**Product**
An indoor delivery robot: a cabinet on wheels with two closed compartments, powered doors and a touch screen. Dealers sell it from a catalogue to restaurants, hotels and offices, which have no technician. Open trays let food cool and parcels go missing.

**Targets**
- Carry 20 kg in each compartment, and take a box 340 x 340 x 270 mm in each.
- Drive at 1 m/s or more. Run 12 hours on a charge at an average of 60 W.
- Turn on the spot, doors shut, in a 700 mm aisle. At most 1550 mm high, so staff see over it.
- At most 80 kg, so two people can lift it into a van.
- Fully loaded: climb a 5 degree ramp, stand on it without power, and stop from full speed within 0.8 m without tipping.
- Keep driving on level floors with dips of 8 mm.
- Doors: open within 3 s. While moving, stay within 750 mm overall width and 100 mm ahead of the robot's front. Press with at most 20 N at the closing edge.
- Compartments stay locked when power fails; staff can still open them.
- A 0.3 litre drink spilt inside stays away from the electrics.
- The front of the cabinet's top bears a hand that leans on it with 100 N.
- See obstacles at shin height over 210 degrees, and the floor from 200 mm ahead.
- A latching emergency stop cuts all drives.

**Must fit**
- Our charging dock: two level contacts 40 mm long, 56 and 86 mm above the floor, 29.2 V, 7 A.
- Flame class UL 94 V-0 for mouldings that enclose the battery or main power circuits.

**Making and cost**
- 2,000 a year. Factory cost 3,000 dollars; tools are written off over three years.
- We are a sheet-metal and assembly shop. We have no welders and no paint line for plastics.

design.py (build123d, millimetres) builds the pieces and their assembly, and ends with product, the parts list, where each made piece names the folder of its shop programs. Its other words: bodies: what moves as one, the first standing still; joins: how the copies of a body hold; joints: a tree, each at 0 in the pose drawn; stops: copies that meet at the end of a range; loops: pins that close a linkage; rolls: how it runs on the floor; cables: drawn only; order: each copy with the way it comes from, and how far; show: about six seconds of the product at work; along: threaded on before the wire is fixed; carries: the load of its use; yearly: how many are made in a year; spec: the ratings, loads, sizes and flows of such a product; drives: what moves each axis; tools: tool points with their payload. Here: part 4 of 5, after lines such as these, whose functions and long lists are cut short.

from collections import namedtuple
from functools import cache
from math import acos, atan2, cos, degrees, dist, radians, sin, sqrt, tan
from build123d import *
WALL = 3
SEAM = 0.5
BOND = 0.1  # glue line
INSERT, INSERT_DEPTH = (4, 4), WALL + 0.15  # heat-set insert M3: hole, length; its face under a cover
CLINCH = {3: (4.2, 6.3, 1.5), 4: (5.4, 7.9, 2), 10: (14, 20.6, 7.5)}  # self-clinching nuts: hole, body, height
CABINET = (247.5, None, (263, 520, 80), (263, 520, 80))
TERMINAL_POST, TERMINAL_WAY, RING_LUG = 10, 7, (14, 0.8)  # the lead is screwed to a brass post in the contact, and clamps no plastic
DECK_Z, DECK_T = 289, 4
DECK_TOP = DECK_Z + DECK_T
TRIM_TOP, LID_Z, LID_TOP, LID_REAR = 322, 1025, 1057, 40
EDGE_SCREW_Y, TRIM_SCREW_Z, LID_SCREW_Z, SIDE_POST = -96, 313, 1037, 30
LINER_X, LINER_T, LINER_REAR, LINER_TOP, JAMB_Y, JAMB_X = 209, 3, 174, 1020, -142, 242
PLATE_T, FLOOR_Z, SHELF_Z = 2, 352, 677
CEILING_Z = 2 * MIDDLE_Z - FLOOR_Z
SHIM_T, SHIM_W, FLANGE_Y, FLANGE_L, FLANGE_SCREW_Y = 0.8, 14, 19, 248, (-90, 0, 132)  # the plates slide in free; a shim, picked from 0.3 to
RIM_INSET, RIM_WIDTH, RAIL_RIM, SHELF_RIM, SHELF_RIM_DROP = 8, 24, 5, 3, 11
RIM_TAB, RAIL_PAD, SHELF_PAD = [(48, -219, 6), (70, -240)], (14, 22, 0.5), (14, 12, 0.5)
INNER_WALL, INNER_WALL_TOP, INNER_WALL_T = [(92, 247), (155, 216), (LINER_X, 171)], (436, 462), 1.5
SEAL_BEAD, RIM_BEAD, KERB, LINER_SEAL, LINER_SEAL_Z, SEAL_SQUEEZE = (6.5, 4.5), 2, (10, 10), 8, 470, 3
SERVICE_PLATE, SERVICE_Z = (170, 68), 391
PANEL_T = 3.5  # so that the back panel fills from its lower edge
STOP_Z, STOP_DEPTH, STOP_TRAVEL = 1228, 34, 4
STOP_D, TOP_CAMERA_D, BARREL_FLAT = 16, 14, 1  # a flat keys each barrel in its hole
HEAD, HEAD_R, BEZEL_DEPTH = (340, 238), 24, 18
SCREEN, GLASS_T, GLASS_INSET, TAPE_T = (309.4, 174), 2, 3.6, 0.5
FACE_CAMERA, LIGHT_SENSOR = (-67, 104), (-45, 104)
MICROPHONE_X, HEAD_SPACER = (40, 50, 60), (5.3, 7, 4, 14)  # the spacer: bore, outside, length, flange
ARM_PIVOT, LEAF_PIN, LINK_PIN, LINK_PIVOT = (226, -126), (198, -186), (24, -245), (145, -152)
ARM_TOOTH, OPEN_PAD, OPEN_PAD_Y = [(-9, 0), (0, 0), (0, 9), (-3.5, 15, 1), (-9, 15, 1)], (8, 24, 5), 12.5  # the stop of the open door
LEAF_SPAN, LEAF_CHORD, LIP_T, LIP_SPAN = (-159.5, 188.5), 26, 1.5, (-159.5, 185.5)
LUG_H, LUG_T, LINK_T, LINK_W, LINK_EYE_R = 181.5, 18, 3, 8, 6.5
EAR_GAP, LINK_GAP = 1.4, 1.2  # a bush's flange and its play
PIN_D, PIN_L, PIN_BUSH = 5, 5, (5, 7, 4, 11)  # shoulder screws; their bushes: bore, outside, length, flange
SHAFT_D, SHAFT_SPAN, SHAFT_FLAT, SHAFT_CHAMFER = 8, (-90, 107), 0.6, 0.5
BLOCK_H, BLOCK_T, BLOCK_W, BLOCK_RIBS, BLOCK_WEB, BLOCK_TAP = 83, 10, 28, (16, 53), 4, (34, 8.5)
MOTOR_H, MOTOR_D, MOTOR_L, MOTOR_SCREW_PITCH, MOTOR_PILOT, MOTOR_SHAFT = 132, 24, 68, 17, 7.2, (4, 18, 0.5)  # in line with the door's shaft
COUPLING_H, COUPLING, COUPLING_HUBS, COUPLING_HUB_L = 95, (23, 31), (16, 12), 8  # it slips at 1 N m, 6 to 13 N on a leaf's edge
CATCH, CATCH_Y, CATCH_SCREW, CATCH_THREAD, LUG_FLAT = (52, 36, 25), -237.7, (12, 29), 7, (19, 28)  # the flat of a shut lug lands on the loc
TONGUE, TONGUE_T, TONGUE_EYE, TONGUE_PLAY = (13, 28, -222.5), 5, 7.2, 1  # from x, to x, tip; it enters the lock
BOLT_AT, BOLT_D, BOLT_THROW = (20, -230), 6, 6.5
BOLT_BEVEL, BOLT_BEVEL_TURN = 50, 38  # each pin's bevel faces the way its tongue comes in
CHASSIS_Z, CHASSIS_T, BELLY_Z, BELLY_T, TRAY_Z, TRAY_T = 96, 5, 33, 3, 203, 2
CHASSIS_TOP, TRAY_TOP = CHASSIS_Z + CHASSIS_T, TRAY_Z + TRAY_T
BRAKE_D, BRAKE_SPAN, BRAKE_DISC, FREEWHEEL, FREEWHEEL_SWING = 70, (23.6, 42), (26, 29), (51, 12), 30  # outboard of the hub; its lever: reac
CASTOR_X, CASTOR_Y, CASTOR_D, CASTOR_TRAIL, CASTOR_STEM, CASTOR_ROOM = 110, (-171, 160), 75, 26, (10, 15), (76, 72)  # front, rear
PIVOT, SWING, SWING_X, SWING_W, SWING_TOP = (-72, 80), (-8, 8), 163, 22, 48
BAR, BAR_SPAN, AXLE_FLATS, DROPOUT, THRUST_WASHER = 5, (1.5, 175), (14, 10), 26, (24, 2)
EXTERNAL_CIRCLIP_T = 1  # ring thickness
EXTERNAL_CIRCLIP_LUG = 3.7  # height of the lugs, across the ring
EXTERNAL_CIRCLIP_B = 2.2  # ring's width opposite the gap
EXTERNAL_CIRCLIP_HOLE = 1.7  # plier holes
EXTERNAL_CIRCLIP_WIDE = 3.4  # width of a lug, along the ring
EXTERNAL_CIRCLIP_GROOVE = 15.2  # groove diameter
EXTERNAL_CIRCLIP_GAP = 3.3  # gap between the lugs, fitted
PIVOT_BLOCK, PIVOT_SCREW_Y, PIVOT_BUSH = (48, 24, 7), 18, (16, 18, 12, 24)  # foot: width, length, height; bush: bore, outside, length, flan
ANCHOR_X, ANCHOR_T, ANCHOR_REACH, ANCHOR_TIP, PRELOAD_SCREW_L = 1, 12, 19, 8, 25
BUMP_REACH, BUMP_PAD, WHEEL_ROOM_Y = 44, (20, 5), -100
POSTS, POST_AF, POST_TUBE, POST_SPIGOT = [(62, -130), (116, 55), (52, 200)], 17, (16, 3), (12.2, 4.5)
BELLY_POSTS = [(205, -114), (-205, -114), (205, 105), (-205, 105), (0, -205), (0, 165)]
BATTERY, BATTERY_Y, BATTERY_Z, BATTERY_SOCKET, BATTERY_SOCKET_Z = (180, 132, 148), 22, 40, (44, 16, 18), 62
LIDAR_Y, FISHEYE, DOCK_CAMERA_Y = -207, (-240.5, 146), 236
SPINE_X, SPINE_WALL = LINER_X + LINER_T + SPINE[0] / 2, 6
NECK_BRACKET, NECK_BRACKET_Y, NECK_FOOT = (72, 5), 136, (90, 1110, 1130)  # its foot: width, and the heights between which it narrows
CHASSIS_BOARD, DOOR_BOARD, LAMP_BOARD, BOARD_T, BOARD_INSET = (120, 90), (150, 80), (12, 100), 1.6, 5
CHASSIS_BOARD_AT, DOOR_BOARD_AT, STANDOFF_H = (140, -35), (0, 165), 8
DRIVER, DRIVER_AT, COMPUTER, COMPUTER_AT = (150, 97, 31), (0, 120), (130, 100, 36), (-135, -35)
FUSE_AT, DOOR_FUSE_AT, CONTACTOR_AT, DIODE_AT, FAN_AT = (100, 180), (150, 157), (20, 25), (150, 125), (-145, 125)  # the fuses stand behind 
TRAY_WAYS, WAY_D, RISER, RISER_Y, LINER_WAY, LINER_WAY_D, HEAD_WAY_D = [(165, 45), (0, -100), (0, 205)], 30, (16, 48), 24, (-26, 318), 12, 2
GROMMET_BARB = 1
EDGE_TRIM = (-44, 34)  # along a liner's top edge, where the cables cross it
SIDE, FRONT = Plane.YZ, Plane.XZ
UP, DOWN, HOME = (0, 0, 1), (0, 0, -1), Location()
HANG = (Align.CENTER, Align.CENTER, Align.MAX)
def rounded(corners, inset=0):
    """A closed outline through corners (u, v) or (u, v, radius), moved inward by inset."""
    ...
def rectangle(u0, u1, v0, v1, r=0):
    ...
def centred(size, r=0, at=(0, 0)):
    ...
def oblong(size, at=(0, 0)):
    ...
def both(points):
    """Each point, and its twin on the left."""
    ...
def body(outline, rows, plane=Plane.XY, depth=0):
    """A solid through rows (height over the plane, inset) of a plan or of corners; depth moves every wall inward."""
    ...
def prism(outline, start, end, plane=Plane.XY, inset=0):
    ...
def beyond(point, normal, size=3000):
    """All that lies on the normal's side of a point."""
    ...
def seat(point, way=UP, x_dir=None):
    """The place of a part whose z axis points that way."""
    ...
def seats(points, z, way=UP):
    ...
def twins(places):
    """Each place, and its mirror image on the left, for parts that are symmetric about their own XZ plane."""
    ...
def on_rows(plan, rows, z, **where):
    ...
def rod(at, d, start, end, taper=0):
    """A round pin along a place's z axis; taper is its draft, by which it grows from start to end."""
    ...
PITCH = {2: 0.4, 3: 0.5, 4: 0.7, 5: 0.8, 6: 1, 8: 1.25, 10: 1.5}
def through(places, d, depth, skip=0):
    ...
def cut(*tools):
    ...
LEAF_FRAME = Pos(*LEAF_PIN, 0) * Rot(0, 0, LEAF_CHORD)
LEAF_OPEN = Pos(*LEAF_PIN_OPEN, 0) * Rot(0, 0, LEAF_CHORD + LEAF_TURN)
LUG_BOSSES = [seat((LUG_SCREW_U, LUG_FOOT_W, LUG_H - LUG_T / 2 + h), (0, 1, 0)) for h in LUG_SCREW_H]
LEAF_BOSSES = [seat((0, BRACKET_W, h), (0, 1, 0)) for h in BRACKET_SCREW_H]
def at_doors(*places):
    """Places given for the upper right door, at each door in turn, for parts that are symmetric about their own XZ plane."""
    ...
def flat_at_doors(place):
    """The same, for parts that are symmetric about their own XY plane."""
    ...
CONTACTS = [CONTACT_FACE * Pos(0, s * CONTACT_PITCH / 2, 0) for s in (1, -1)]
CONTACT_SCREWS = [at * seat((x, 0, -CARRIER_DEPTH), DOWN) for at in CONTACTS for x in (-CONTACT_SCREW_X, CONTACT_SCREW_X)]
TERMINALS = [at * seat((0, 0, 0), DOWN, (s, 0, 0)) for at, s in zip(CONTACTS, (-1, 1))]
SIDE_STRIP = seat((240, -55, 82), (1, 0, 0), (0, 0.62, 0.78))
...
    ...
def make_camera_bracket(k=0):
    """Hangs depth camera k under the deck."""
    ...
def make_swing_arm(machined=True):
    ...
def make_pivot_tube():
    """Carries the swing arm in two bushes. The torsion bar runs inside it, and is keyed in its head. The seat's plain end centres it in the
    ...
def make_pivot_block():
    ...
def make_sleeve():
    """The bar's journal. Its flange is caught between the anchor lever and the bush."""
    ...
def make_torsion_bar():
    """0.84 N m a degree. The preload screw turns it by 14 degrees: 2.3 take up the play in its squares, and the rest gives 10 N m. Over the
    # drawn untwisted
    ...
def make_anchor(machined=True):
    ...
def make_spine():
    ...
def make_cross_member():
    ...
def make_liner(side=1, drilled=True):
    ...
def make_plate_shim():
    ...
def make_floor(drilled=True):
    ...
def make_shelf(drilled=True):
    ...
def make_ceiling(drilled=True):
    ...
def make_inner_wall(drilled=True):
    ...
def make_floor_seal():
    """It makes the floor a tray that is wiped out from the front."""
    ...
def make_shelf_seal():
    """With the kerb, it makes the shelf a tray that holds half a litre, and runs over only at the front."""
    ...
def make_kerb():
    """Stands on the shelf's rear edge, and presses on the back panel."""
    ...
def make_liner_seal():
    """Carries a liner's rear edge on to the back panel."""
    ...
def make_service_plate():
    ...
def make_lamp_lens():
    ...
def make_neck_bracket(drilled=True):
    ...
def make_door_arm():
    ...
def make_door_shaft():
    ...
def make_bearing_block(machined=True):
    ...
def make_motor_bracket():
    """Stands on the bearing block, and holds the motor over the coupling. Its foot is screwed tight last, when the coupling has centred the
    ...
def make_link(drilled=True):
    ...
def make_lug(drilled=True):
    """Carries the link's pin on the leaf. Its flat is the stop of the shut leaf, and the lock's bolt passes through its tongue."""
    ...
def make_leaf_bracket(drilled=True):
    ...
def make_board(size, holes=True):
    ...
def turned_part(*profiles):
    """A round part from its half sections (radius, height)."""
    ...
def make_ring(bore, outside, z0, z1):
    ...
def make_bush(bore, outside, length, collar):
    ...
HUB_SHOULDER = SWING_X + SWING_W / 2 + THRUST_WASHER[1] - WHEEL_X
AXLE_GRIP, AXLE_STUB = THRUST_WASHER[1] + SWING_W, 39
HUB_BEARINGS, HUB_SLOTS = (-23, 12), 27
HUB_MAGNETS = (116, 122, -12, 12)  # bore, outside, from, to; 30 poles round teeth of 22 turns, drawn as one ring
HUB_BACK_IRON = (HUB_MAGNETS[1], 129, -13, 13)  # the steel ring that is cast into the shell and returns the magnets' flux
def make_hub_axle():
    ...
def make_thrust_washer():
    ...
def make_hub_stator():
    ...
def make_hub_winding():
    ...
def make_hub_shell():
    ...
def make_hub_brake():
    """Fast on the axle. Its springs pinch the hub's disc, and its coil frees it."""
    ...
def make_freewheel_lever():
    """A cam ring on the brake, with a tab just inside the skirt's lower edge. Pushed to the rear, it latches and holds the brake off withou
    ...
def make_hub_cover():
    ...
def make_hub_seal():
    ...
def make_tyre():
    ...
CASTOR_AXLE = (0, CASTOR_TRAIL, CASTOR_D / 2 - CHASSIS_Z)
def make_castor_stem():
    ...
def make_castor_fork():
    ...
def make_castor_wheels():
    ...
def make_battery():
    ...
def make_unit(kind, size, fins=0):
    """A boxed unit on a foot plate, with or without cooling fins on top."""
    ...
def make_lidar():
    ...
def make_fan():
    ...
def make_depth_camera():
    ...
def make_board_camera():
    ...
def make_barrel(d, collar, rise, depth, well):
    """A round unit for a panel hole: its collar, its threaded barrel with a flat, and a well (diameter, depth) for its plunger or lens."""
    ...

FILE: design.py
def make_terminal_post():
    with BuildPart() as post:
        add([make_hexagon(5.5, 1, TERMINAL_POST), rod(HOME, 3, -3, 3)])
        cut(rod(HOME, 3, 3, TERMINAL_POST))
    return post.part


def make_ring_lug():
    length, t = RING_LUG
    with BuildPart() as lug:
        add([prism(oblong((length, 5.6), (length / 2 - 2.8, 0)), 0, t), rod(seat((0, 0, 2), ALONG_X), 4, 6, length)])
        cut(rod(HOME, 3.2, -1, 2))
    return lug.part


def make_stop_head():
    return turned_part([(0, -4), (5.95, -4), (5.95, 12), (15, 13, 1), (15, 25, 4), (0, 27)])


def make_power_button():
    return turned_part([(0, 0.8), (6.5, 0.8), (7, 1.2), (9.5, 1.2, 0.5), (9.5, 0), (8, 0), (8, -24), (0, -24)])


def make_face_camera():
    with BuildPart() as camera:
        add([prism(centred((12, 12), 1), -12, -GLASS_T - 3 - BOND), rod(HOME, 8.8, -6, -0.3)])
        cut(rod(HOME, 5, 0, -1))
    return camera.part


def make_glass():
    with BuildPart() as glass:
        add(prism(centred(HEAD, HEAD_R), -GLASS_T, 0, inset=GLASS_INSET))
        cut(prism(centred(SCREEN), -0.2, 1), rod(Pos(*FACE_CAMERA, 0), 9.2, 1, -3), rod(Pos(*LIGHT_SENSOR, 0), 4, 1, -0.3))
    return glass.part


def make_grommet(hole, grip, wall, lip):
    """For a hole (length, width) in a panel that reaches from z = 0 down to -grip: a flange above it, and a tapered barb that is pushed through."""
    with BuildPart() as grommet:
        add([prism(oblong(hole), -grip, 0), prism(oblong(hole), 0, 1.5, inset=-lip), body(oblong(hole), [(-grip, -GROMMET_BARB), (-grip - 2, 0.3)])])
        cut(prism(oblong(hole), -grip - 3, 3, inset=wall))
    return grommet.part


def make_edge_trim():
    with BuildPart() as trim:
        add(prism(rectangle(-LINER_T / 2 - 1.5, LINER_T / 2 + 1.5, -2.5, 1.5, 0.5), -EDGE_TRIM[1], -EDGE_TRIM[0], FRONT))
        cut(prism(rectangle(-LINER_T / 2, LINER_T / 2, -3, 0), -100, 100, FRONT))
    return trim.part


def make_glass_tape():
    with BuildPart() as tape:
        with BuildSketch(Plane.XY.offset(-GLASS_T)):
            add(Face(rounded(centred(HEAD, HEAD_R), GLASS_INSET), [rounded(centred(HEAD, HEAD_R), GLASS_INSET + 5)]))
        extrude(amount=-TAPE_T)
    return tape.part


def make_slab(length, width, height):
    with BuildPart() as slab:
        Box(length, width, height, align=HANG)
    return slab.part


def make_speaker():
    return turned_part([(0, -2), (15.5, -0.7), (15.5, 0), (18, 0), (18, -1.5), (14.5, -3.5), (8, -3.5), (8, -5.5), (0, -5.5)])


BOLT_PINS = seats(both([(BOLT_AT[0], BOLT_AT[1] - CATCH_AT.position.Y)]), CATCH_SLOT)
BOLT_YOKE, BOLT_FOOT = centred((2 * BOLT_AT[0] + BOLT_D, BOLT_D), at=(0, BOLT_AT[1] - CATCH_AT.position.Y)), 2 - CATCH[2]


def make_catch():
    """The lock of a compartment: the tongues of both leaves enter the slot in its face."""
    with BuildPart() as catch:
        Box(*CATCH, align=HANG)
        fillet(catch.edges().filter_by(Axis.Z), 2)
        cut(prism(rectangle(-CATCH[0], CATCH[0], -CATCH[1], TONGUE[2] + 3 - CATCH_AT.position.Y), CATCH_SLOT, CATCH_SLOT + TONGUE_T + 2 * TONGUE_PLAY))
        cut(prism(BOLT_YOKE, BOLT_FOOT, BOLT_FOOT + 3 + BOLT_THROW, inset=-0.1), [rod(at, BOLT_D + 0.1, 1, -4) for at in BOLT_PINS])
        cut([rod(Pos(x, y - CATCH_AT.position.Y, 0), 3, 1, -CATCH_THREAD) for x, y in CATCH_SCREWS])
    return catch.part


def make_catch_bolt():
    """Two bevelled pins on a yoke, drawn back by the coil or by the release cable. A spring throws them, so that a compartment stays locked without power."""
    with BuildPart() as bolt:
        add([prism(BOLT_YOKE, BOLT_FOOT, BOLT_FOOT + 3)] + [rod(at, BOLT_D, 0, BOLT_FOOT - CATCH_SLOT) for at in BOLT_PINS])
        bevel = beyond((0, BOLT_D / 2 - 0.4, 0), (0, -tan(radians(BOLT_BEVEL)), 1), 3 * BOLT_D)
        cut([at * Rot(0, 0, s * BOLT_BEVEL_TURN) * bevel for at, s in zip(BOLT_PINS, (1, -1))])
    return bolt.part


def make_door_motor():
    with BuildPart() as motor:
        add(turned_part([(2.05, 2.5), (3.5, 2.5), (3.5, 0), (MOTOR_D / 2, 0), (MOTOR_D / 2, -32), (11.7, -32), (11.7, -57), (11, -57), (11, -MOTOR_L), (0, -MOTOR_L), (0, -6.1), (2.05, -6.1)]))
        cut([rod(Pos(0, y, 0), 3, 1, -6) for _, y in MOTOR_SCREWS])
    return motor.part


def make_motor_shaft():
    d, length, flat = MOTOR_SHAFT
    with BuildPart() as shaft:
        add(rod(HOME, d, -6, length))
        cut(prism(rectangle(d / 2 - flat, d, -d, d), 4, length + 1))
    return shaft.part


def make_coupling(k):
    """The half of the slip coupling that sits on the door's shaft (0), or on the motor's (1)."""
    (d, length), hub, bore = COUPLING, COUPLING_HUBS[k] / 2, (SHAFT_D, MOTOR_SHAFT[0])[k] / 2
    rim = [(bore, 0), (hub, 0), (hub, COUPLING_HUB_L), (d / 2, COUPLING_HUB_L, 0.5), (d / 2, length / 2, 0.5), (bore, length / 2)]
    with BuildPart() as half:
        add(turned_part([(r, length - z if k else z, *more) for r, z, *more in rim]))
        cut(rod(seat((0, 0, COUPLING_SET_Z[k]), ALONG_X), 3, 0, d))
    return half.part


def make_door_sensor():
    with BuildPart() as sensor:
        add(prism(rectangle(-8, BLOCK_TAP[0] + 6, -12, 12, 3), 0, 7))
        cut(rod(HOME, 11, -1, 1.5), through(seats(BLOCK_TAPS, 7), 3.2, 7))
    return sensor.part


def make_hexagon(flats, bore, length):
    with BuildPart() as nut:
        with BuildSketch():
            RegularPolygon(flats / 2, 6, major_radius=False)
            Circle(bore / 2, mode=Mode.SUBTRACT)
        extrude(amount=length)
    return nut.part


def make_clinch_nut(size):
    hole, outside, height = CLINCH[size]
    return turned_part([(size / 2, -0.9), (hole / 2, -0.9), (hole / 2, 0), (outside / 2, 0), (outside / 2, height), (size / 2, height)])


def make_hexagon_bolt(d, length, flats, head):
    with BuildPart() as bolt:
        with BuildSketch():
            RegularPolygon(flats / 2, 6, major_radius=False)
        extrude(amount=head)
        add(turned_part([(0, -length), (0.39 * d, -length), (d / 2, 0.12 * d - length), (d / 2, 0), (0, 0)]))
    return bolt.part


def make_lock_nut():
    with BuildPart() as nut:
        add([make_hexagon(16, 10, 8.4), make_ring(10, 14, 8.4, 11.4)])
    return nut.part


def make_external_circlip_ring():
    inner = EXTERNAL_CIRCLIP_GROOVE / 2  # it sits on the groove's floor
    across = EXTERNAL_CIRCLIP_GAP / 2 + EXTERNAL_CIRCLIP_WIDE / 2  # from the middle to a plier hole
    with BuildPart() as ring:
        with BuildSketch() as flat:
            with Locations((0, 0.2 * EXTERNAL_CIRCLIP_B)):
                Circle(inner + 0.8 * EXTERNAL_CIRCLIP_B)  # off centre: the ring thins towards its lugs
            with Locations((-across, -0.6 * inner), (across, -0.6 * inner)):
                Rectangle(EXTERNAL_CIRCLIP_WIDE, inner + EXTERNAL_CIRCLIP_LUG, align=(Align.CENTER, Align.MAX))
            Circle(inner + EXTERNAL_CIRCLIP_LUG, mode=Mode.INTERSECT)
            Circle(inner, mode=Mode.SUBTRACT)
            Rectangle(EXTERNAL_CIRCLIP_GAP, inner + 2 * EXTERNAL_CIRCLIP_LUG, align=(Align.CENTER, Align.MAX), mode=Mode.SUBTRACT)
            fillet(flat.vertices(), 0.15 * EXTERNAL_CIRCLIP_B)
            down = sqrt((inner + EXTERNAL_CIRCLIP_LUG - EXTERNAL_CIRCLIP_HOLE) ** 2 - across**2)
            with Locations((-across, -down), (across, -down)):
                Circle(EXTERNAL_CIRCLIP_HOLE / 2, mode=Mode.SUBTRACT)  # for the pliers
        extrude(amount=EXTERNAL_CIRCLIP_T)
    return ring.part


def make_bump_pad():
    return turned_part([(0, 0), (BUMP_PAD[0] / 2, 0), (0.42 * BUMP_PAD[0], -BUMP_PAD[1]), (0, -BUMP_PAD[1])])


# kind and size: head diameter, head height, key
HEADS = {"ISO4762": {3: (5.5, 3, 2.5), 5: (8.5, 5, 4), 8: (13, 8, 6)}, "ISO7380": {3: (5.7, 1.65, 2), 4: (7.6, 2.2, 2.5), 5: (9.5, 2.75, 3), 8: (14, 4.4, 5)},
         "ISO10642": {3: (6.7, 1.86, 2), 4: (8.96, 2.48, 2.5)}, "countersunk": {3.5: (6.9, 1.7, 2.2)}, "TAPPING": {2.9: (5.5, 2.4, 2), 3.5: (6.6, 2.9, 2.4)},
         "ISO4026": {3: (3, 0, 1.5), 4: (4, 0, 2)}, "shoulder": {4: (9, 2, 2.5)}, "flanged": {8: (17, 8, 6)}}


def screw_size(name):
    d, length = name.split()[-1].lstrip("M").split("x")
    return name.split()[0], float(d), float(length)


@cache
def make_screw(name):
    kind, d, length = screw_size(name)
    head, height, key = HEADS[kind][d]
    tip = [(0.3, -length), (d / 2, 0.8 * d - length)] if kind in ("TAPPING", "countersunk") else [(0.39 * d, -length), (d / 2, 0.12 * d - length)]
    top = {"ISO4762": [(d / 2, 0), (head / 2, 0), (head / 2, 0.9 * height), (0.45 * head, height), (0, height)],
           "ISO7380": [(d / 2, 0), (head / 2, 0), (head / 2, 0.15 * height), (0.4 * head, 0.65 * height), (0.22 * head, height), (0, height)],
           "TAPPING": [(d / 2, 0), (head / 2, 0), (head / 2, 0.58 * height), (0.33 * head, height), (0, height)],
           "shoulder": [(d / 2, 0), (PIN_D / 2 - 0.02, 0), (PIN_D / 2 - 0.02, PIN_L), (head / 2, PIN_L), (head / 2, PIN_L + height), (0, PIN_L + height)],
           "flanged": [(d / 2, 0), (head / 2, 0), (head / 2, 1.5), (0.38 * head, 2.5), (0.38 * head, height), (0, height)],
           "ISO4026": [(d / 2, 0), (0, 0)]}.get(kind, [(d / 2, -height), (head / 2, 0), (0, 0)])
    with BuildPart() as screw:
        add(turned_part([(0, -length), *tip, *top]))
        with BuildSketch(Plane.XY.offset(top[-1][1])):
            RegularPolygon(key / 2, 6, major_radius=False)
        extrude(amount=-max(0.55 * height, 1.1), mode=Mode.SUBTRACT)
    return screw.part


# ---------------------------------------------------------------- the whole

lifted = lambda places, z: [at * Pos(0, 0, z) for at in places]
on_tray = lambda at: Pos(*at, TRAY_TOP)

on_rim = lambda z, bottom, top: on_rows(CABINET, [(bottom, RIM_INSET - 0.3), (top, RIM_INSET + 0.3)], z, x=0, end=-1) * Pos(0, 0, RAIL_PAD[2])
on_leaves = lambda *places: at_doors(*(LEAF_OPEN * at for at in places))
under_head = lambda places: [HEAD_PLACE * at for at in places]
PIN = "shoulder screw, low head, 5 x 5, M4x6"
CSK_13 = "countersunk thread-forming screw 3.5x13"
# Screws that clamp only metal go in with medium threadlocker. Those that pass through a moulding get none, since it crazes PC-ABS: they have a dry nylon patch, and are tightened to 0.3 N m (M3) or 0.5 N m (M4).
FASTENERS = {
    "Battery tray screw": ("ISO7380 M4x6", BATTERY_TRAY_SCREWS),
    "Strap screw": ("ISO7380 M4x6", STRAP_SCREWS),
    "Belly screw": ("ISO7380 M5x16", BELLY_SCREWS + BELLY_POST_SCREWS),
    "Pivot screw": ("ISO4762 M5x12", PIVOT_SCREWS),
    "Bar set screw": ("ISO4026 M4x8", [at * seat((0, 0, -BAR / 2 - 8), DOWN) for at in ANCHORS]),
    "Post bolt": ("flanged socket screw M8x130", POST_BOLTS),
    "Post top screw": ("ISO7380 M8x20", seats(both(POSTS), DECK_TOP)),
    "Tower screw": ("ISO7380 M4x8", REAR_TOWER_SCREWS + FRONT_TOWER_SCREWS),
    "Fisheye screw": ("ISO4762 M3x10", FISHEYE_SCREWS),
    "Dock camera screw": ("ISO4762 M3x6", DOCK_CAMERA_SCREWS),
    "Contact screw": ("ISO4762 M3x8", CONTACT_SCREWS),
    "Terminal screw": ("ISO7380 M3x6", lifted(TERMINALS, TERMINAL_POST + RING_LUG[1])),
    "Collar screw": ("ISO10642 M3x8", COLLAR_SCREWS),
    "Collar top screw": ("TAPPING 3.5x9.5", COLLAR_TOP_SCREWS),
    "Unit screw": ("ISO7380 M3x8", UNIT_SCREWS),
    "Fan screw": ("ISO7380 M4x20", FAN_SCREWS),
    "Board screw": ("ISO7380 M3x6", lifted(STANDOFFS, PLATE_T + STANDOFF_H + BOARD_T)),
    "Waist screw": ("ISO10642 M3x8", WAIST_SCREWS),
    "Deck screw": (CSK_13, DECK_SCREWS),
    "Ledge screw": ("ISO10642 M3x8", LEDGE_SCREWS),
    "Depth camera screw": ("ISO4762 M3x6", DEPTH_CAMERA_SCREWS),
    "Camera bracket screw": ("ISO7380 M4x6", CAMERA_BRACKET_SCREWS),
    "Spine screw": ("ISO7380 M5x16", SPINE_FOOT_SCREWS),
    "Cross screw": ("ISO7380 M5x40", CROSS_SCREWS),
    "Liner foot screw": ("ISO7380 M4x8", LINER_FOOT_SCREWS),
    "Liner screw": ("ISO10642 M4x10", LINER_SCREWS),
    "Side post screw": ("ISO10642 M3x8", SIDE_POST_SCREWS),
    "Block screw": ("ISO10642 M3x10", BLOCK_SCREWS),
    "Motor screw": ("ISO7380 M3x6", at_doors(*(MOTOR * Pos(x, y, PLATE_T) for x, y in MOTOR_SCREWS))),
    "Motor bracket screw": ("ISO7380 M3x6", at_doors(*(BLOCKS[0] * at for at in seats(BLOCK_TAPS, BLOCK_T + PLATE_T)))),
    "Sensor screw": ("ISO4762 M3x12", at_doors(*(BLOCKS[1] * at for at in seats(BLOCK_TAPS, BLOCK_T + 7)))),
    "Arm set screw": ("ISO4026 M4x5", at_doors(*(SHAFT * seat((SHAFT_D / 2 - SHAFT_FLAT + 5, 0, h), ALONG_X) for h in ARM_SET_H))),
    "Coupling set screw": ("ISO4026 M3x5", at_doors(*(COUPLING_AT * seat((flat + 5, 0, z), ALONG_X) for flat, z in zip(COUPLING_FLATS, COUPLING_SET_Z)))),
    "Leaf pin": (PIN, at_doors(*LEAF_PINS)),
    "Link pin": (PIN, at_doors(*LINK_PINS)),
    "Leaf screw": ("TAPPING 3.5x13", on_leaves(*lifted(LEAF_BOSSES, PLATE_T))),
    "Lug screw": ("TAPPING 2.9x13", on_leaves(*lifted(LUG_BOSSES, 5))),
    "Lamp screw": (CSK_13, LAMP_SCREWS),
    "Skin screw": ("ISO7380 M3x8", SKIN_SCREWS),
    "Pillar screw": ("ISO7380 M3x8", PILLAR_SCREWS),
    "Tub pin": (PIN, TUB_PINS),
    "Shelf screw": ("ISO7380 M4x10", SHELF_SCREWS),
    "Rim screw": ("ISO10642 M3x8", [plate * at for plate, rise in zip(PLATES, (RAIL_RIM, SHELF_RIM, RAIL_RIM)) for at in seats(RIM_SCREWS, FLOOR_Z + rise)]),
    "Catch screw": ("ISO10642 M3x10", [plate * at for plate in PLATES[::2] for at in seats(CATCH_SCREWS, FLOOR_Z)]),
    "Inner wall screw": ("ISO7380 M3x5", INNER_WALL_SCREWS),
    "Service screw": ("ISO7380 M3x5", SERVICE_SCREWS),
    "Trim screw": ("ISO10642 M3x8", TRIM_FRONT_SCREWS),
    "Edge screw": ("ISO10642 M3x10", TRIM_SIDE_SCREWS + LID_SIDE_SCREWS),
    "Lid screw": ("ISO7380 M4x10", seats(LID_POSTS, CEILING_Z, DOWN) + LID_TOP_SCREWS),
    "Arch screw": ("ISO10642 M3x8", ARCH_SCREWS),
    "Panel screw": ("ISO7380 M3x8", lifted(PANEL_SCREWS, PANEL_T - WALL)),
    "Shoulder screw": ("ISO10642 M3x16", SHOULDER_SCREWS),
    "Bracket bolt": ("ISO4762 M5x12", BRACKET_BOLTS),
    "Neck screw": ("ISO7380 M4x10", NECK_SCREWS),
    "Head bolt": ("ISO7380 M5x10", under_head(lifted(HEAD_BOLTS, 1))),
    "Bezel screw": ("ISO10642 M3x8", under_head(BEZEL_SCREWS)),
}
behind = lambda places, grip: [at * seat((0, 0, -grip), DOWN) for at in places]
pillar_inserts = lambda k: lifted(PANEL_SCREWS[k:8:2] + ARCH_SCREWS[k::2] + PILLAR_SCREWS[k::2], -INSERT_DEPTH) + lifted([SHOULDER_SCREWS[k]], -SHOULDER_SCREW_DROP - 0.1)
# Inserts and clinch nuts, by the copy that holds them
SEATED = {
    "Cover insert": {"Rear skirt-1": lifted(COLLAR_SCREWS, -INSERT_DEPTH), "Waist rear-1": lifted(WAIST_SCREWS, -INSERT_DEPTH), "Camera ledge-1": LEDGE_LUGS,
                     "Rail-1": lifted(TRIM_FRONT_SCREWS, -INSERT_DEPTH), "Right pillar-1": pillar_inserts(0), "Left pillar-1": pillar_inserts(1),
                     "Arch-1": lifted(PANEL_SCREWS[8:], -INSERT_DEPTH) + lifted(SHOULDER_SCREWS[2:], -SHOULDER_SCREW_DROP - 0.1),
                     "Head back-1": under_head(lifted(BEZEL_SCREWS, -INSERT_DEPTH)), "Right skin-1": lifted(SKIN_SCREWS[::2], -INSERT_DEPTH), "Left skin-1": lifted(SKIN_SCREWS[1::2], -INSERT_DEPTH)},
    "Link insert": {"Rail-2": at_doors(LINK_PINS[0])[:2], "Rail-1": at_doors(LINK_PINS[0])[2:]},
    "Castor nut": {"Chassis plate-1": lifted(CASTORS, CHASSIS_T)},
    "Small clinch nut": {"Tray-1": behind(UNIT_SCREWS, UNIT_FOOT + TRAY_T), "Inner wall-1": behind(SERVICE_SCREWS, 2 * INNER_WALL_T)},
    "Large clinch nut": {"Tray-1": behind(FAN_SCREWS, FAN_H + TRAY_T),
                         **{name: behind([plate * at for at in FLANGE_SCREWS], LINER_T + SHIM_T + PLATE_T) for name, plate in zip(("Floor plate-1", "Shelf-1", "Ceiling-1"), PLATES)}},
}
seated = lambda name: [at for places in SEATED[name].values() for at in places]
LEAVES = flat_at_doors(LEAF_OPEN)
SHAFT_BEARINGS = at_doors(*BLOCKS)
CASTOR_WHEELS = [at * seat(CASTOR_AXLE, ALONG_X) for at in CASTORS]


def placed(part, places):
    return [at * part for at in places]


def screws(name):
    size, places = FASTENERS[name]
    return placed(make_screw(size), places)


if __name__ == "__main__":
    assembly = Compound(children=[
        HOME * make_chassis_plate(),  # Chassis plate-1
        HOME * make_belly_plate(),  # Belly plate-1
        HOME * make_battery_tray(),  # Battery tray-1
        HOME * make_battery_strap(),  # Battery strap-1
        Pos(0, BATTERY_Y, BATTERY_Z) * make_battery(),  # Battery-1
        *placed(make_hexagon(8, 5, BELLY_POST), seats(BELLY_POSTS, BELLY_Z + BELLY_T)),  # Belly post
        *placed(make_lower_post(), seats(both(POSTS), CHASSIS_TOP)),  # Lower post
        *placed(make_upper_post(), seats(both(POSTS), TRAY_TOP)),  # Upper post
        HOME * make_tray(),  # Tray-1
        HOME * make_deck(),  # Deck-1
        *placed(make_castor_stem(), CASTORS),  # Castor stem
        *placed(make_clinch_nut(CASTOR_STEM[0]), seated("Castor nut")),  # Castor nut
        *placed(make_castor_fork(), CASTORS),  # Castor fork
        *placed(make_castor_wheels(), CASTOR_WHEELS),  # Castor wheel
        *placed(make_swing_arm(), SWING_ARMS),  # Swing arm
        *placed(make_pivot_tube(), PIVOT_TUBES),  # Pivot tube
        *placed(make_external_circlip_ring(), lifted(PIVOT_TUBES, TUBE_GROOVE + 0.05)),  # Pivot circlip
        *placed(make_pivot_block(), PIVOT_BUSHES),  # Pivot block
        *placed(make_bush(*PIVOT_BUSH), PIVOT_BUSHES),  # Pivot bush
        *placed(make_sleeve(), lifted(PIVOT_BUSHES[:2], 1.2)),  # Sleeve
        *placed(make_torsion_bar(), twins([seat((BAR_SPAN[0], *PIVOT), ALONG_X, UP)])),  # Torsion bar
        *placed(make_anchor(), ANCHORS),  # Anchor lever
        *placed(make_hexagon_bolt(5, PRELOAD_SCREW_L, 8, 3.5), PRELOAD_SCREWS),  # Preload screw
        *placed(make_hexagon(8, 5, 4.7), PRELOAD_NUTS),  # Preload nut
        *placed(make_bump_pad(), BUMP_PADS),  # Bump pad
        *placed(make_hub_axle(), WHEELS),  # Hub axle
        *placed(make_hub_stator(), WHEELS),  # Hub stator
        *placed(make_hub_winding(), WHEELS),  # Hub winding
        *placed(make_ring(28, 70, -5, -2), WHEELS),  # Hub encoder
        *placed(make_ring(*HUB_MAGNETS), WHEELS),  # Hub magnets
        *placed(make_ring(*HUB_BACK_IRON), WHEELS),  # Hub back iron
        *placed(make_hub_shell(), WHEELS),  # Hub shell
        *placed(make_hub_cover(), WHEELS),  # Hub cover
        *placed(make_ring(15, 20.4, 0, 9), [at * Pos(0, 0, z) for at in WHEELS for z in HUB_BEARINGS]),  # Hub bearing inner ring
        *placed(make_ring(20.5, 32, 0, 9), [at * Pos(0, 0, z) for at in WHEELS for z in HUB_BEARINGS]),  # Hub bearing outer ring
        *placed(make_hub_seal(), WHEELS),  # Hub seal
        *placed(make_hub_brake(), WHEELS),  # Hub brake
        *placed(make_ring(36, BRAKE_D - 8, *BRAKE_DISC), WHEELS),  # Hub brake disc
        *placed(make_freewheel_lever(), WHEELS),  # Freewheel lever
        *placed(make_tyre(), WHEELS),  # Tyre
        *placed(make_thrust_washer(), lifted(WHEELS, HUB_SHOULDER)),  # Thrust washer
        *placed(make_ring(10.5, 20, 0, 2), lifted(WHEELS, HUB_SHOULDER - AXLE_GRIP - 2)),  # Axle washer
        *placed(make_lock_nut(), [at * seat((0, 0, HUB_SHOULDER - AXLE_GRIP - 2), DOWN) for at in WHEELS]),  # Axle nut
        HOME * make_front_skirt(),  # Front skirt-1
        HOME * make_front_pane(),  # Front pane-1
        HOME * make_bumper(),  # Bumper-1
        HOME * make_rear_skirt(),  # Rear skirt-1
        HOME * make_side_lens(),  # Right side lens-1
        HOME * make_side_lens(-1),  # Left side lens-1
        HOME * make_rear_lens(),  # Right rear lens-1
        HOME * make_rear_lens(-1),  # Left rear lens-1
        *placed(make_slab(40, 8, 1.5), twins([SIDE_STRIP]) + SHOULDER_STRIPS),  # Short light strip
        *placed(make_slab(70, 8, 1.5), twins([REAR_STRIP])),  # Long light strip
        *placed(make_contact(), CONTACTS),  # Charging contact
        HOME * make_contact_carrier(),  # Contact carrier-1
        *placed(make_terminal_post(), TERMINALS),  # Terminal post
        *placed(make_ring_lug(), lifted(TERMINALS, TERMINAL_POST)),  # Ring lug
        HOME * make_collar(),  # Collar-1
        HOME * make_waist_front(),  # Waist front-1
        HOME * make_waist_rear(),  # Waist rear-1
        HOME * make_rear_pane(),  # Rear pane-1
        HOME * make_slot_hood(),  # Slot hood-1
        HOME * make_ledge(),  # Camera ledge-1
        on_tray((0, LIDAR_Y)) * make_lidar(),  # Lidar-1
        on_tray(DRIVER_AT) * make_unit("driver", (DRIVER[0] - 20, *DRIVER[1:]), 12),  # Wheel driver-1
        on_tray(COMPUTER_AT) * make_unit("computer", (COMPUTER[0] - 20, *COMPUTER[1:]), 10),  # Computer-1
        on_tray(FUSE_AT) * make_unit("block", (36, 20, 22)),  # Fuse block-1
        on_tray(DOOR_FUSE_AT) * make_unit("block", (36, 14, 22)),  # Door fuse-1
        on_tray(CONTACTOR_AT) * make_unit("block", (36, 36, 40)),  # Contactor-1
        on_tray(DIODE_AT) * make_unit("block", (28, 28, 26), 4),  # Charge diode-1
        on_tray(FAN_AT) * make_fan(),  # Fan-1
        *placed(make_grommet((WAY_D, WAY_D), TRAY_T, 3, 3), seats(both(TRAY_WAYS[:1]) + TRAY_WAYS[1:], TRAY_TOP)),  # Tray grommet
        Pos(*TRAY_WAYS[2], CHASSIS_TOP) * make_grommet((WAY_D, WAY_D), CHASSIS_T, 3, 3),  # Chassis grommet-1
        *placed(make_grommet(RISER, DECK_T, 1.5, 1.5), seats(both([(SPINE_X, RISER_Y)]), DECK_TOP)),  # Deck grommet
        *placed(make_grommet((LINER_WAY_D, LINER_WAY_D), LINER_T, 2, 2), inside([LINER_WAY])),  # Liner grommet
        *placed(make_edge_trim(), [Pos(s * (LINER_X + LINER_T / 2), 0, LINER_TOP) for s in (1, -1)]),  # Edge trim
        *placed(make_clinch_nut(3), seated("Small clinch nut")),  # Small clinch nut
        *placed(make_clinch_nut(4), seated("Large clinch nut")),  # Large clinch nut
        *placed(make_ring(3, INSERT[0], -INSERT[1], 0), seated("Cover insert")),  # Cover insert
        *placed(make_ring(3, 4.2, 0, PLATE_T + STANDOFF_H), STANDOFFS),  # Standoff
        Pos(*CHASSIS_BOARD_AT, TRAY_TOP + STANDOFF_H) * make_board(CHASSIS_BOARD),  # Chassis board-1
        Pos(*DOOR_BOARD_AT, CEILING_Z + PLATE_T + STANDOFF_H) * make_board(DOOR_BOARD),  # Door board-1
        FISHEYE_AT * make_board_camera(),  # Fisheye camera-1
        DOCK_CAMERA_AT * make_board_camera(),  # Docking camera-1
        *placed(make_depth_camera(), DEPTH_CAMERAS),  # Depth camera

        *placed(make_camera_bracket(), CAMERA_BRACKETS[:2]),  # Side camera bracket
        CAMERA_BRACKETS[2] * make_camera_bracket(2),  # Centre camera bracket-1
        *placed(make_spine(), SPINES),  # Spine post
        *placed(make_cross_member(), CROSS_MEMBERS),  # Cross member
        HOME * make_liner(),  # Right liner-1
        HOME * make_liner(-1),  # Left liner-1
        HOME * make_floor(),  # Floor plate-1
        PLATES[1] * make_shelf(),  # Shelf-1
        OVERHEAD * make_ceiling(),  # Ceiling-1
        *placed(make_plate_shim(), PLATE_SHIMS),  # Plate shim
        *placed(make_rail(), PLATES[::2]),  # Rail
        HOME * make_shelf_rim(),  # Shelf rim-1
        *placed(make_ring(4, 5, -6, 0), seated("Link insert")),  # Link insert
        *placed(make_catch(), [plate * CATCH_AT for plate in PLATES[::2]]),  # Door catch
        *placed(make_catch_bolt(), [plate * CATCH_AT for plate in PLATES[::2]]),  # Catch bolt
        *placed(make_slab(*RAIL_PAD), [plate * on_rim(FLOOR_Z - 7, TRIM_TOP + SEAM, FLOOR_Z + RAIL_RIM) for plate in PLATES[::2]]),  # Rail pad
        on_rim(SHELF_Z - 4, SHELF_Z - SHELF_RIM_DROP, SHELF_Z + SHELF_RIM) * make_slab(*SHELF_PAD),  # Shelf pad-1
        *placed(make_slab(OPEN_PAD[1], OPEN_PAD[0], OPEN_PAD[2]), OPEN_PADS),  # Open pad
        HOME * make_inner_wall(),  # Inner wall-1
        HOME * make_floor_seal(),  # Floor seal-1
        PLATES[1] * make_shelf_seal(),  # Shelf seal-1
        HOME * make_kerb(),  # Shelf kerb-1
        *placed(make_liner_seal(), [Pos(0, 0, (LINER_SEAL_Z + LINER_TOP) / 2) * Rot(0, turn, 0) for turn in (0, 180)]),  # Liner seal
        seat((0, INNER_WALL[0][1] - INNER_WALL_T, SERVICE_Z), (0, -1, 0), ALONG_X) * make_service_plate(),  # Service plate-1
        *placed(make_lamp_lens(), LAMPS),  # Lamp lens
        *placed(make_board(LAMP_BOARD, False), lifted(LAMPS, -2.5 - BOARD_T)),  # Lamp board
        HOME * make_trim(),  # Trim-1
        HOME * make_lid(),  # Lid-1
        HOME * make_release_cap(),  # Release cap-1
        *placed(make_hexagon(7, 4, LID_POST), seats(LID_POSTS, CEILING_Z + PLATE_T)),  # Lid post
        *placed(make_hexagon(5.5, 3, SIDE_POST), behind(SIDE_POST_SCREWS, LINER_T)),  # Side post
        HOME * make_side_skin(),  # Right skin-1
        HOME * make_side_skin(-1),  # Left skin-1
        HOME * make_tub(),  # Tub-1
        HOME * make_pillar(),  # Right pillar-1
        HOME * make_pillar(-1),  # Left pillar-1
        HOME * make_arch(),  # Arch-1
        POWER_BUTTON * make_power_button(),  # Power button-1
        POWER_BUTTON * Pos(0, 0, -5.2) * make_hexagon(19, 16, 3),  # Power button nut-1
        HOME * make_back_panel(),  # Back panel-1
        HOME * make_shoulder(),  # Shoulder-1
        HOME * make_shoulder_lens(),  # Right shoulder lens-1
        HOME * make_shoulder_lens(-1),  # Left shoulder lens-1
        GRILLE_PLACE * make_grille(),  # Grille-1
        *placed(make_speaker(), SPEAKERS),  # Speaker
        HOME * make_neck_bracket(),  # Neck bracket-1
        HOME * make_neck(),  # Right neck half-1
        HOME * make_neck(-1),  # Left neck half-1
        STOP_BUTTON * make_barrel(STOP_D, 20, 5, STOP_DEPTH, (12, 9 + STOP_TRAVEL)),  # Stop button-1
        STOP_BUTTON * make_stop_head(),  # Stop button head-1
        TOP_CAMERA * make_barrel(TOP_CAMERA_D, 18, 1, 22, (9, 1.5)),  # Top camera-1
        STOP_BUTTON * Pos(0, 0, -WALL - 3.3) * make_hexagon(19, STOP_D, 3),  # Stop button nut-1
        TOP_CAMERA * Pos(0, 0, -WALL - 3.15) * make_hexagon(17, TOP_CAMERA_D, 3),  # Top camera nut-1
        HEAD_PLACE * make_head_back(),  # Head back-1
        *placed(make_bush(*HEAD_SPACER), under_head(HEAD_BOLTS)),  # Head spacer
        HEAD_PLACE * HEAD_CABLE_WAY * make_grommet((HEAD_WAY_D, HEAD_WAY_D), WALL + NECK_BRACKET[1], 4, 2),  # Head grommet-1
        HEAD_PLACE * make_bezel(),  # Bezel-1
        HEAD_PLACE * make_glass(),  # Touch glass-1
        HEAD_PLACE * make_glass_tape(),  # Glass tape-1
        HEAD_PLACE * Pos(0, 0, -GLASS_T) * make_slab(SCREEN[0] + 8, SCREEN[1] + 12, 6),  # Display-1
        HEAD_PLACE * Pos(*FACE_CAMERA, 0) * make_face_camera(),  # Face camera-1
        HEAD_PLACE * seat((0, HEAD[1] / 2 - WALL - BOND, -12), (0, 1, 0), ALONG_X) * make_slab(130, 8, 3),  # Microphone array-1
        *placed(make_bearing_block(), at_doors(*BLOCKS)),  # Bearing block
        *placed(make_ring(8, 10.6, 0, 5), SHAFT_BEARINGS),  # Shaft bearing inner ring
        *placed(make_ring(10.7, 16, 0, 5), SHAFT_BEARINGS),  # Shaft bearing outer ring
        *placed(make_ring(8.05, 10, -1, 0), SHAFT_BEARINGS),  # Shim
        *placed(make_door_shaft(), at_doors(SHAFT)),  # Door shaft
        *placed(make_door_arm(), flat_at_doors(Pos(*ARM_PIVOT, 0))),  # Door arm
        *placed(make_ring(0, 6, 0, 3), at_doors(SHAFT * Pos(0, 0, SHAFT_SPAN[0] - 3))),  # Shaft magnet
        *placed(make_door_sensor(), at_doors(BLOCKS[1] * Pos(0, 0, BLOCK_T))),  # Door sensor
        *placed(make_motor_bracket(), at_doors(BLOCKS[0])),  # Motor bracket
        *placed(make_door_motor(), at_doors(MOTOR)),  # Door motor
        *placed(make_motor_shaft(), at_doors(SHAFT * seat((0, 0, MOTOR_H), DOWN, ALONG_X))),  # Door motor shaft
        *placed(make_coupling(0), at_doors(COUPLING_AT)),  # Coupling hub
        *placed(make_coupling(1), at_doors(COUPLING_AT)),  # Coupling drum
        *placed(make_leaf(), LEAVES[::3]),  # Leaf A
        *placed(make_leaf(-1), [at * Rot(0, 180, 0) for at in LEAVES[1:3]]),  # Leaf B
        *placed(make_leaf_panel(), LEAVES),  # Leaf panel
        *placed(make_lip(), flat_at_doors(LEAF_OPEN * LEAF_FRAME.inverse() * Pos(0.3 + LIP_T / 2, 3.5 - CABINET[2][0], sum(LIP_SPAN) / 2))),  # Edge lip
        *placed(make_leaf_bracket(), LEAVES),  # Leaf bracket
        *placed(make_lug(), flat_at_doors(LEAF_OPEN * Pos(0, 0, LUG_H - LUG_T / 2))),  # Lug
        *placed(make_link(), flat_at_doors(LINK)),  # Link
        *placed(make_bush(*PIN_BUSH), at_doors(*(at * seat((0, 0, EAR_GAP), DOWN) for at in LEAF_PINS))),  # Leaf bush
        *placed(make_bush(*PIN_BUSH), at_doors(*(at * seat((0, 0, LINK_GAP), DOWN) for at in LINK_PINS))),  # Link bush
        *screws("Battery tray screw"),  # Battery tray screw
        *screws("Strap screw"),  # Strap screw
        *screws("Belly screw"),  # Belly screw
        *screws("Pivot screw"),  # Pivot screw
        *screws("Bar set screw"),  # Bar set screw
        *screws("Post bolt"),  # Post bolt
        *screws("Post top screw"),  # Post top screw
        *screws("Tower screw"),  # Tower screw
        *screws("Fisheye screw"),  # Fisheye screw
        *screws("Dock camera screw"),  # Dock camera screw
        *screws("Contact screw"),  # Contact screw
        *screws("Terminal screw"),  # Terminal screw
        *screws("Collar screw"),  # Collar screw
        *screws("Collar top screw"),  # Collar top screw
        *screws("Unit screw"),  # Unit screw
        *screws("Fan screw"),  # Fan screw
        *screws("Board screw"),  # Board screw
        *screws("Waist screw"),  # Waist screw
        *screws("Deck screw"),  # Deck screw
        *screws("Ledge screw"),  # Ledge screw
        *screws("Depth camera screw"),  # Depth camera screw
        *screws("Camera bracket screw"),  # Camera bracket screw
        *screws("Spine screw"),  # Spine screw
        *screws("Cross screw"),  # Cross screw
        *screws("Liner foot screw"),  # Liner foot screw
        *screws("Liner screw"),  # Liner screw
        *screws("Side post screw"),  # Side post screw
        *screws("Block screw"),  # Block screw
        *screws("Motor screw"),  # Motor screw
        *screws("Motor bracket screw"),  # Motor bracket screw
        *screws("Sensor screw"),  # Sensor screw
        *screws("Arm set screw"),  # Arm set screw
        *screws("Coupling set screw"),  # Coupling set screw
        *screws("Leaf pin"),  # Leaf pin
        *screws("Link pin"),  # Link pin
        *screws("Leaf screw"),  # Leaf screw
        *screws("Lug screw"),  # Lug screw
        *screws("Lamp screw"),  # Lamp screw
        *screws("Skin screw"),  # Skin screw
        *screws("Pillar screw"),  # Pillar screw
        *screws("Tub pin"),  # Tub pin
        *screws("Shelf screw"),  # Shelf screw
        *screws("Rim screw"),  # Rim screw
        *screws("Catch screw"),  # Catch screw
        *screws("Inner wall screw"),  # Inner wall screw
        *screws("Service screw"),  # Service screw
        *screws("Trim screw"),  # Trim screw
        *screws("Edge screw"),  # Edge screw
        *screws("Lid screw"),  # Lid screw
        *screws("Arch screw"),  # Arch screw
        *screws("Panel screw"),  # Panel screw
        *screws("Shoulder screw"),  # Shoulder screw
        *screws("Bracket bolt"),  # Bracket bolt
        *screws("Neck screw"),  # Neck screw
        *screws("Head bolt"),  # Head bolt
        *screws("Bezel screw"),  # Bezel screw
    ])

WHITE, GREY, DARK, BLACK, BLUE = "#f2f2f4 plastic", "#77797c plastic", "#3b3d42 plastic", "#121316 plastic", "#18a8f0 plastic"
DARK_PAINT, BLACK_PAINT, WHITE_PAINT = "#33363d paint", "#141416 paint", "#f2f2f4 paint"
PLASTIC, STEEL, SHEET_STEEL, ALLOY_SHEET, EXTRUDED = "PC-ABS", "mild steel S235", "steel DC01", "aluminium 5052-H32", "aluminium 6063-T6"
FIRE_PLASTIC, FIRE_CLEAR = "PC-ABS V0", "PC V0"  # all that encloses the battery and the 30 A parts
MADE = {
    "Chassis plate": (STEEL, "zinc steel"), "Belly plate": (SHEET_STEEL, BLACK_PAINT), "Battery tray": (SHEET_STEEL, "zinc steel"), "Battery strap": (SHEET_STEEL, "zinc steel"),
    "Lower post": ("aluminium 6061-T6", "aluminium"), "Upper post": ("aluminium 6061-T6", "aluminium"), "Tray": (ALLOY_SHEET, "aluminium"), "Deck": (STEEL, BLACK_PAINT),
    "Swing arm": ("aluminium A380", "aluminium"), "Pivot block": (EXTRUDED, "aluminium"), "Sleeve": ("sintered steel", "steel"),
    "Pivot tube": ("steel C45", "blackened steel"),
    "Torsion bar": ("alloy steel 42CrMo4", "blackened steel"), "Anchor lever": ("steel C45", "zinc steel"),
    "Front skirt": (FIRE_PLASTIC, WHITE), "Front pane": (FIRE_CLEAR, "#4a4a4c plastic"), "Bumper": ("rubber EPDM", "#38393a rubber"), "Rear skirt": (FIRE_PLASTIC, GREY),
    "Right side lens": (FIRE_CLEAR, BLUE), "Left side lens": (FIRE_CLEAR, BLUE), "Right rear lens": (FIRE_CLEAR, BLUE), "Left rear lens": (FIRE_CLEAR, BLUE),
    "Charging contact": ("brass C360", "nickel"), "Contact carrier": (FIRE_PLASTIC, BLACK), "Collar": (FIRE_PLASTIC, WHITE),
    "Waist front": (FIRE_PLASTIC, WHITE), "Waist rear": (FIRE_PLASTIC, WHITE), "Rear pane": (FIRE_CLEAR, BLACK), "Slot hood": (FIRE_PLASTIC, WHITE), "Camera ledge": (FIRE_PLASTIC, DARK),
    "Chassis board": ("FR4", "green"), "Door board": ("FR4", "green"), "Lamp board": ("FR4", "white"),
    "Side camera bracket": (SHEET_STEEL, "zinc steel"), "Centre camera bracket": (SHEET_STEEL, "zinc steel"),
    "Spine post": (EXTRUDED, "aluminium"), "Cross member": (EXTRUDED, "aluminium"), "Right liner": (ALLOY_SHEET, DARK_PAINT), "Left liner": (ALLOY_SHEET, DARK_PAINT),
    "Floor plate": (SHEET_STEEL, BLACK_PAINT), "Shelf": (SHEET_STEEL, BLACK_PAINT), "Ceiling": (SHEET_STEEL, BLACK_PAINT), "Rail": (PLASTIC, DARK), "Shelf rim": (PLASTIC, DARK),
    "Inner wall": (SHEET_STEEL, WHITE_PAINT), "Service plate": (SHEET_STEEL, WHITE_PAINT), "Lamp lens": ("PC", "#eef4ff plastic"),
    "Trim": (PLASTIC, DARK), "Lid": (PLASTIC, DARK), "Right skin": (PLASTIC, WHITE), "Left skin": (PLASTIC, WHITE), "Tub": (PLASTIC, WHITE),
    "Right pillar": (PLASTIC, WHITE), "Left pillar": (PLASTIC, WHITE), "Arch": (PLASTIC, WHITE), "Back panel": (PLASTIC, BLACK),
    "Shoulder": (PLASTIC, DARK), "Right shoulder lens": ("PC", BLUE), "Left shoulder lens": ("PC", BLUE), "Grille": (SHEET_STEEL, "#77797c paint"),
    "Neck bracket": (STEEL, "zinc steel"), "Right neck half": (PLASTIC, DARK), "Left neck half": (PLASTIC, DARK), "Head back": (PLASTIC, WHITE), "Bezel": (PLASTIC, DARK),
    "Bearing block": ("sintered steel", "blackened steel"), "Door shaft": ("hardened shaft steel", "steel"), "Door arm": (EXTRUDED, "#2c2d30 anodised aluminium"),
    "Leaf A": (PLASTIC, WHITE), "Leaf B": (PLASTIC, WHITE), "Edge lip": ("rubber EPDM", "#38393a rubber"),
    "Leaf bracket": (SHEET_STEEL, "blackened steel"), "Lug": ("sintered steel", "blackened steel"), "Link": (SHEET_STEEL, "blackened steel"),
    "Leaf panel": (PLASTIC, WHITE), "Motor bracket": (SHEET_STEEL, "zinc steel"), "Release cap": (PLASTIC, DARK), "Plate shim": (SHEET_STEEL, "zinc steel"),
}


def thread(d, start, end, male=False, pitch=None):
    return {"male": male, "d": d, "pitch": pitch or PITCH[d], "from": list(start), "to": list(end)}


def bought(name, finish, material, grams, *threads):
    return {"bought": name, "finish": finish, "material": material, "grams": grams, **({"threads": list(threads)} if threads else {})}


def fastener(size):
    kind, d, length = screw_size(size)
    if kind == "countersunk":
        return bought(size, "blackened steel", "steel", 1, thread(d, (0, 0, -1.7), (0, 0, -length), True, -1.6))
    if kind == "flanged":
        return bought(size, "blackened steel", "steel", 58, thread(d, (0, 0, 28 - length), (0, 0, -length), True))
    if kind == "shoulder":
        return bought(size, "steel", "steel", 2, thread(d, (0, 0, 0), (0, 0, -length), True))
    return {"bought": size, "finish": "blackened steel"} if kind == "ISO10642" else {"bought": size}


def coupling_half(k, grams):
    ends = ((r / 2, 0, COUPLING_SET_Z[k]) for r in ((SHAFT_D, MOTOR_SHAFT[0])[k], COUPLING_HUBS[k]))
    return bought(f"friction slip coupling {COUPLING[0]} x {COUPLING[1]}, bores {SHAFT_D} and {MOTOR_SHAFT[0]}, set to 1 N m", "steel", "steel", grams, thread(3, *ends))


def panel_nut(d):
    return bought(f"panel nut M{d} x 1", "steel", "brass", 3, thread(d, (0, 0, 0), (0, 0, 3), pitch=1))


def standoff(d, length, grams, metal="brass"):
    return bought(f"hexagon standoff M{d} x {length:g}, female-female, {metal}", metal, metal, grams, thread(d, (0, 0, 0), (0, 0, length)))


def grommet(sizes, grams):
    return bought(f"push-in grommet with a tapered barb, for a {sizes} mm panel", "black rubber", "rubber", grams)


HUB = "brushless hub motor 6.5 inch 24 V 150 W, N38H, with Hall sensors, encoder and a spring-applied brake 5 N m with a freewheel lever"
TWIN_CASTOR, GEAR_MOTOR = "twin-wheel swivel castor 75 mm, 96 high, stem M10 x 15, 75 kg", "planetary gear motor 24 mm 24 V 4 W, 1:311, 14.5 rpm, 0.6 N m, gears for 1.8 N m"
STOP, SCREEN_UNIT = "latching red mushroom switch for emergency stop, 16 mm panel hole, 2 NC, 24 V 3 A", "touch display 14 inch 1920 x 1080, 12 V 8 W, bonded to its cover glass"
LOCK = "solenoid lock with a sprung twin bolt and a release by pull cable, locked without power, 24 V 2 W, holds 300 N"
SEALANT = "bead of silicone sealant, food grade"
BOARD_CAMERA_THREADS = [thread(3, (x, 0, 0), (x, 0, 6)) for x in (-10, 10)]
BOUGHT = {
    "Battery": bought("lithium battery pack LiFePO4 25.6 V 30 Ah with protection board, thermistor and a coulomb counter that reports by CAN", "#20324e plastic", "ABS", 6000),
    "Castor stem": bought(TWIN_CASTOR, "zinc steel", "steel", 90, thread(CASTOR_STEM[0], (0, 0, 0), (0, 0, CASTOR_STEM[1]), True)),
    "Castor nut": bought("self-clinching nut M10", "zinc steel", "steel", 15, thread(10, (0, 0, -0.9), (0, 0, CLINCH[10][2]))),
    "Castor fork": bought(TWIN_CASTOR, BLACK, "PA6", 90), "Castor wheel": bought(TWIN_CASTOR, "#38393a rubber", "PA6", 200),
    "Pivot bush": bought("flanged plain bush 16 x 18 x 12, polymer", "#c9b95a plastic", "acetal (POM)", 1.5),
    "Pivot circlip": {**bought("shaft circlip DIN 471 16 x 1, groove 15.2 x 1.1", "blackened steel", "spring steel", 0.756), "flexible": True},
    "Thrust washer": bought("hardened washer 24 x 2 for a 14 mm axle with 10 mm flats", "zinc steel", "steel", 5),
    "Preload screw": {"bought": f"ISO4017 M5x{PRELOAD_SCREW_L}"}, "Preload nut": {"bought": "ISO4032 M5"}, "Bump pad": {"bought": "FOOT 20x5"}, "Axle washer": {"bought": "ISO7089 M10"}, "Axle nut": {"bought": "ISO7040 M10"},
    "Hub axle": bought(HUB, "steel", "steel", 105, thread(10, (0, 0, HUB_SHOULDER - AXLE_GRIP + 0.5), (0, 0, HUB_SHOULDER - AXLE_STUB), True)),
    "Hub stator": bought(HUB, "steel", "electrical steel M400-50A", 900), "Hub winding": bought(HUB, "copper", "copper", 330), "Hub encoder": bought(HUB, "green plastic", "FR4", 20),
    "Hub magnets": bought(HUB, "nickel", "steel", 200), "Hub back iron": bought(HUB, "steel", STEEL, 280),
    "Hub shell": bought(HUB, "aluminium", "aluminium A380", 260), "Hub cover": bought(HUB, "aluminium", "aluminium A380", 190),
    "Hub bearing inner ring": bought(HUB, "steel", "steel", 10), "Hub bearing outer ring": bought(HUB, "steel", "steel", 20),
    "Hub brake": bought(HUB, "zinc steel", "steel", 340), "Hub brake disc": bought(HUB, "steel", "steel", 25), "Freewheel lever": bought(HUB, "#c8201c paint", "steel", 25),
    "Hub seal": bought(HUB, "black rubber", "rubber NBR", 4), "Tyre": bought(HUB, "#262626 rubber", "rubber", 420),
    "Short light strip": bought("LED strip 40 mm, blue, 12 V 0.5 W", "white plastic", "FR4", 2), "Long light strip": bought("LED strip 70 mm, blue, 12 V 0.8 W", "white plastic", "FR4", 3),
    "Lidar": bought("time-of-flight lidar 25 m, 5 V 2 W", BLACK, "PC", 170),
    "Wheel driver": bought("two-channel servo driver for hub motors, 24 V, 2 x 15 A, 30 A peak, two brake outputs, CAN", "#2c2d30 anodised aluminium", "aluminium", 450),
    "Computer": bought("eight-core computer with heat sink, WiFi, aerials and amplifier, 9 to 36 V, 18 W", "aluminium", "aluminium", 480),
    "Fuse block": bought("fuse block with blade fuses 58 V: 30 A, 15 A and 5 A", BLACK, "PA6", 40), "Door fuse": bought("blade fuse 3 A 58 V in a holder", BLACK, "PA6", 15),
    "Contactor": bought("contactor 24 V coil, 50 A", BLACK, "PA6", 120),
    "Terminal post": bought(f"hexagon standoff M3 x {TERMINAL_POST}, male-female, brass", "brass", "brass", 2, thread(3, (0, 0, 0), (0, 0, -3), True), thread(3, (0, 0, 3), (0, 0, TERMINAL_POST))),
    "Ring lug": bought("ring terminal M3 for 1.5 mm2 wire, tinned copper", "steel", "copper", 1),
    "Charge diode": bought("ideal diode module with heat sink, 60 V 20 A", "#2c2d30 anodised aluminium", "aluminium", 40), "Fan": bought("fan 60 x 15, 12 V 1.2 W", BLACK, "PBT-GF30", 40),
    "Standoff": {"bought": f"STANDOFF M3x{PLATE_T + STANDOFF_H}"}, "Shaft magnet": {"bought": "MAGNET 6x3"},  # magnetised across
    "Cover insert": {"bought": "INSERT M3x4"}, "Link insert": {"bought": "INSERT M4x6"}, "Small clinch nut": {"bought": "CLINCH M3"}, "Large clinch nut": {"bought": "CLINCH M4"},
    "Fisheye camera": bought("fisheye camera module, USB, 5 V 1 W", BLACK, "ABS", 18, *BOARD_CAMERA_THREADS),
    "Docking camera": bought("infrared docking camera module, USB, 5 V 1 W", BLACK, "ABS", 18, *BOARD_CAMERA_THREADS),
    "Depth camera": bought("depth camera, USB, 5 V 2 W", "#1c1c1e plastic", "aluminium", 70, *(thread(3, (x, 0, -DEPTH_CAMERA[2]), (x, 0, 6 - DEPTH_CAMERA[2])) for x in (-25, 25))),
    "Door catch": bought(LOCK, "blackened steel", "steel", 120, *(thread(3, (x, y - CATCH_AT.position.Y, 0), (x, y - CATCH_AT.position.Y, -CATCH_THREAD)) for x, y in CATCH_SCREWS)),
    "Catch bolt": bought(LOCK, "steel", "steel", 9),
    "Floor seal": bought(SEALANT, "black rubber", "silicone", 24), "Shelf seal": bought(SEALANT, "black rubber", "silicone", 17),
    "Shelf kerb": bought("self-adhesive seal strip 10 x 10, EPDM sponge, cut to length", "black rubber", "rubber EPDM", 22),
    "Liner seal": bought("self-adhesive edge seal for 3 mm sheet, EPDM sponge, cut to length", "black rubber", "rubber EPDM", 28),
    "Rail pad": bought("self-adhesive rubber pad 14 x 22 x 0.5", "#262626 rubber", "rubber", 0.2), "Shelf pad": bought("self-adhesive rubber pad 14 x 12 x 0.5", "#262626 rubber", "rubber", 0.1),
    "Open pad": bought("self-adhesive buffer 24 x 8 x 5, polyurethane 90 Shore A", "black rubber", "rubber", 1),
    "Head spacer": bought("flanged compression limiter M5, 7 x 3, flange 14 x 1", "zinc steel", "steel", 1.5),
    "Lid post": standoff(4, LID_POST, 18), "Belly post": standoff(5, BELLY_POST, 22, "steel"), "Side post": standoff(3, SIDE_POST, 6),
    "Power button": bought("push button 16 mm, 1 NO, 24 V", "steel", "stainless steel", 14, thread(16, (0, 0, -1), (0, 0, -12), True, 1)),
    "Power button nut": panel_nut(16), "Stop button nut": panel_nut(STOP_D), "Top camera nut": panel_nut(TOP_CAMERA_D),
    "Speaker": bought("speaker 36 mm 4 ohm 3 W", BLACK, "steel", 14),

    "Stop button": bought(STOP, "#d8b81c plastic", "PA6", 15, thread(STOP_D, (0, 0, -1), (0, 0, -STOP_DEPTH), True, 1)), "Stop button head": bought(STOP, "#c8201c plastic", "PA6", 8),
    "Top camera": bought("infrared marker camera, USB, 5 V 1 W", BLACK, "ABS", 9, thread(TOP_CAMERA_D, (0, 0, -1), (0, 0, -22), True, 1)),
    "Face camera": bought("camera module 8 MP, 5 V 0.5 W", BLACK, "ABS", 4),
    "Touch glass": bought(SCREEN_UNIT, "#2a2b33 plastic", "glass", 385), "Display": bought(SCREEN_UNIT, "steel", "glass", 480),
    "Tray grommet": grommet("30 mm hole, 30 x 24, 2", 4), "Chassis grommet": grommet("30 mm hole, 30 x 24, 5", 5), "Liner grommet": grommet("12 mm hole, 12 x 8, 3", 1),
    "Deck grommet": grommet("slot of 48 x 16 in a 4", 2), "Head grommet": grommet("22 mm hole, 22 x 14, 8", 4), "Edge trim": bought("self-adhesive edge trim for 3 mm sheet, cut to length", "black rubber", "rubber", 1),
    "Glass tape": bought("double-sided foam tape 5 x 0.5", "black rubber", "foam", 1),
    "Microphone array": bought("array of six microphones, USB, 5 V 0.5 W", "green plastic", "FR4", 8),
    "Shaft bearing inner ring": {"bought": "BEARING 688"}, "Shaft bearing outer ring": {"bought": "BEARING 688"}, "Shim": bought("shim ring 8 x 10 x 1", "steel", "steel", 0.2),  # picked in steps of 0.1 to set the end float
    "Door sensor": bought("magnetic angle sensor module, 3.3 V", BLACK, "PA6", 10),
    "Door motor": bought(GEAR_MOTOR, "steel", "steel", 105, *(thread(3, (0, y, 0), (0, y, -6)) for _, y in MOTOR_SCREWS)), "Door motor shaft": bought(GEAR_MOTOR, "steel", "steel", 3),
    "Coupling hub": coupling_half(0, 22), "Coupling drum": coupling_half(1, 22),
    "Leaf bush": bought("flanged plain bush 5 x 7 x 4, polymer", "#2c2d30 plastic", "acetal (POM)", 0.2), "Link bush": bought("flanged plain bush 5 x 7 x 4, polymer", "#2c2d30 plastic", "acetal (POM)", 0.2),
}


def nth(k, *names):
    """The k-th copy of each piece, counting from 0."""
    return [f"{name}-{k + 1}" for name in names]
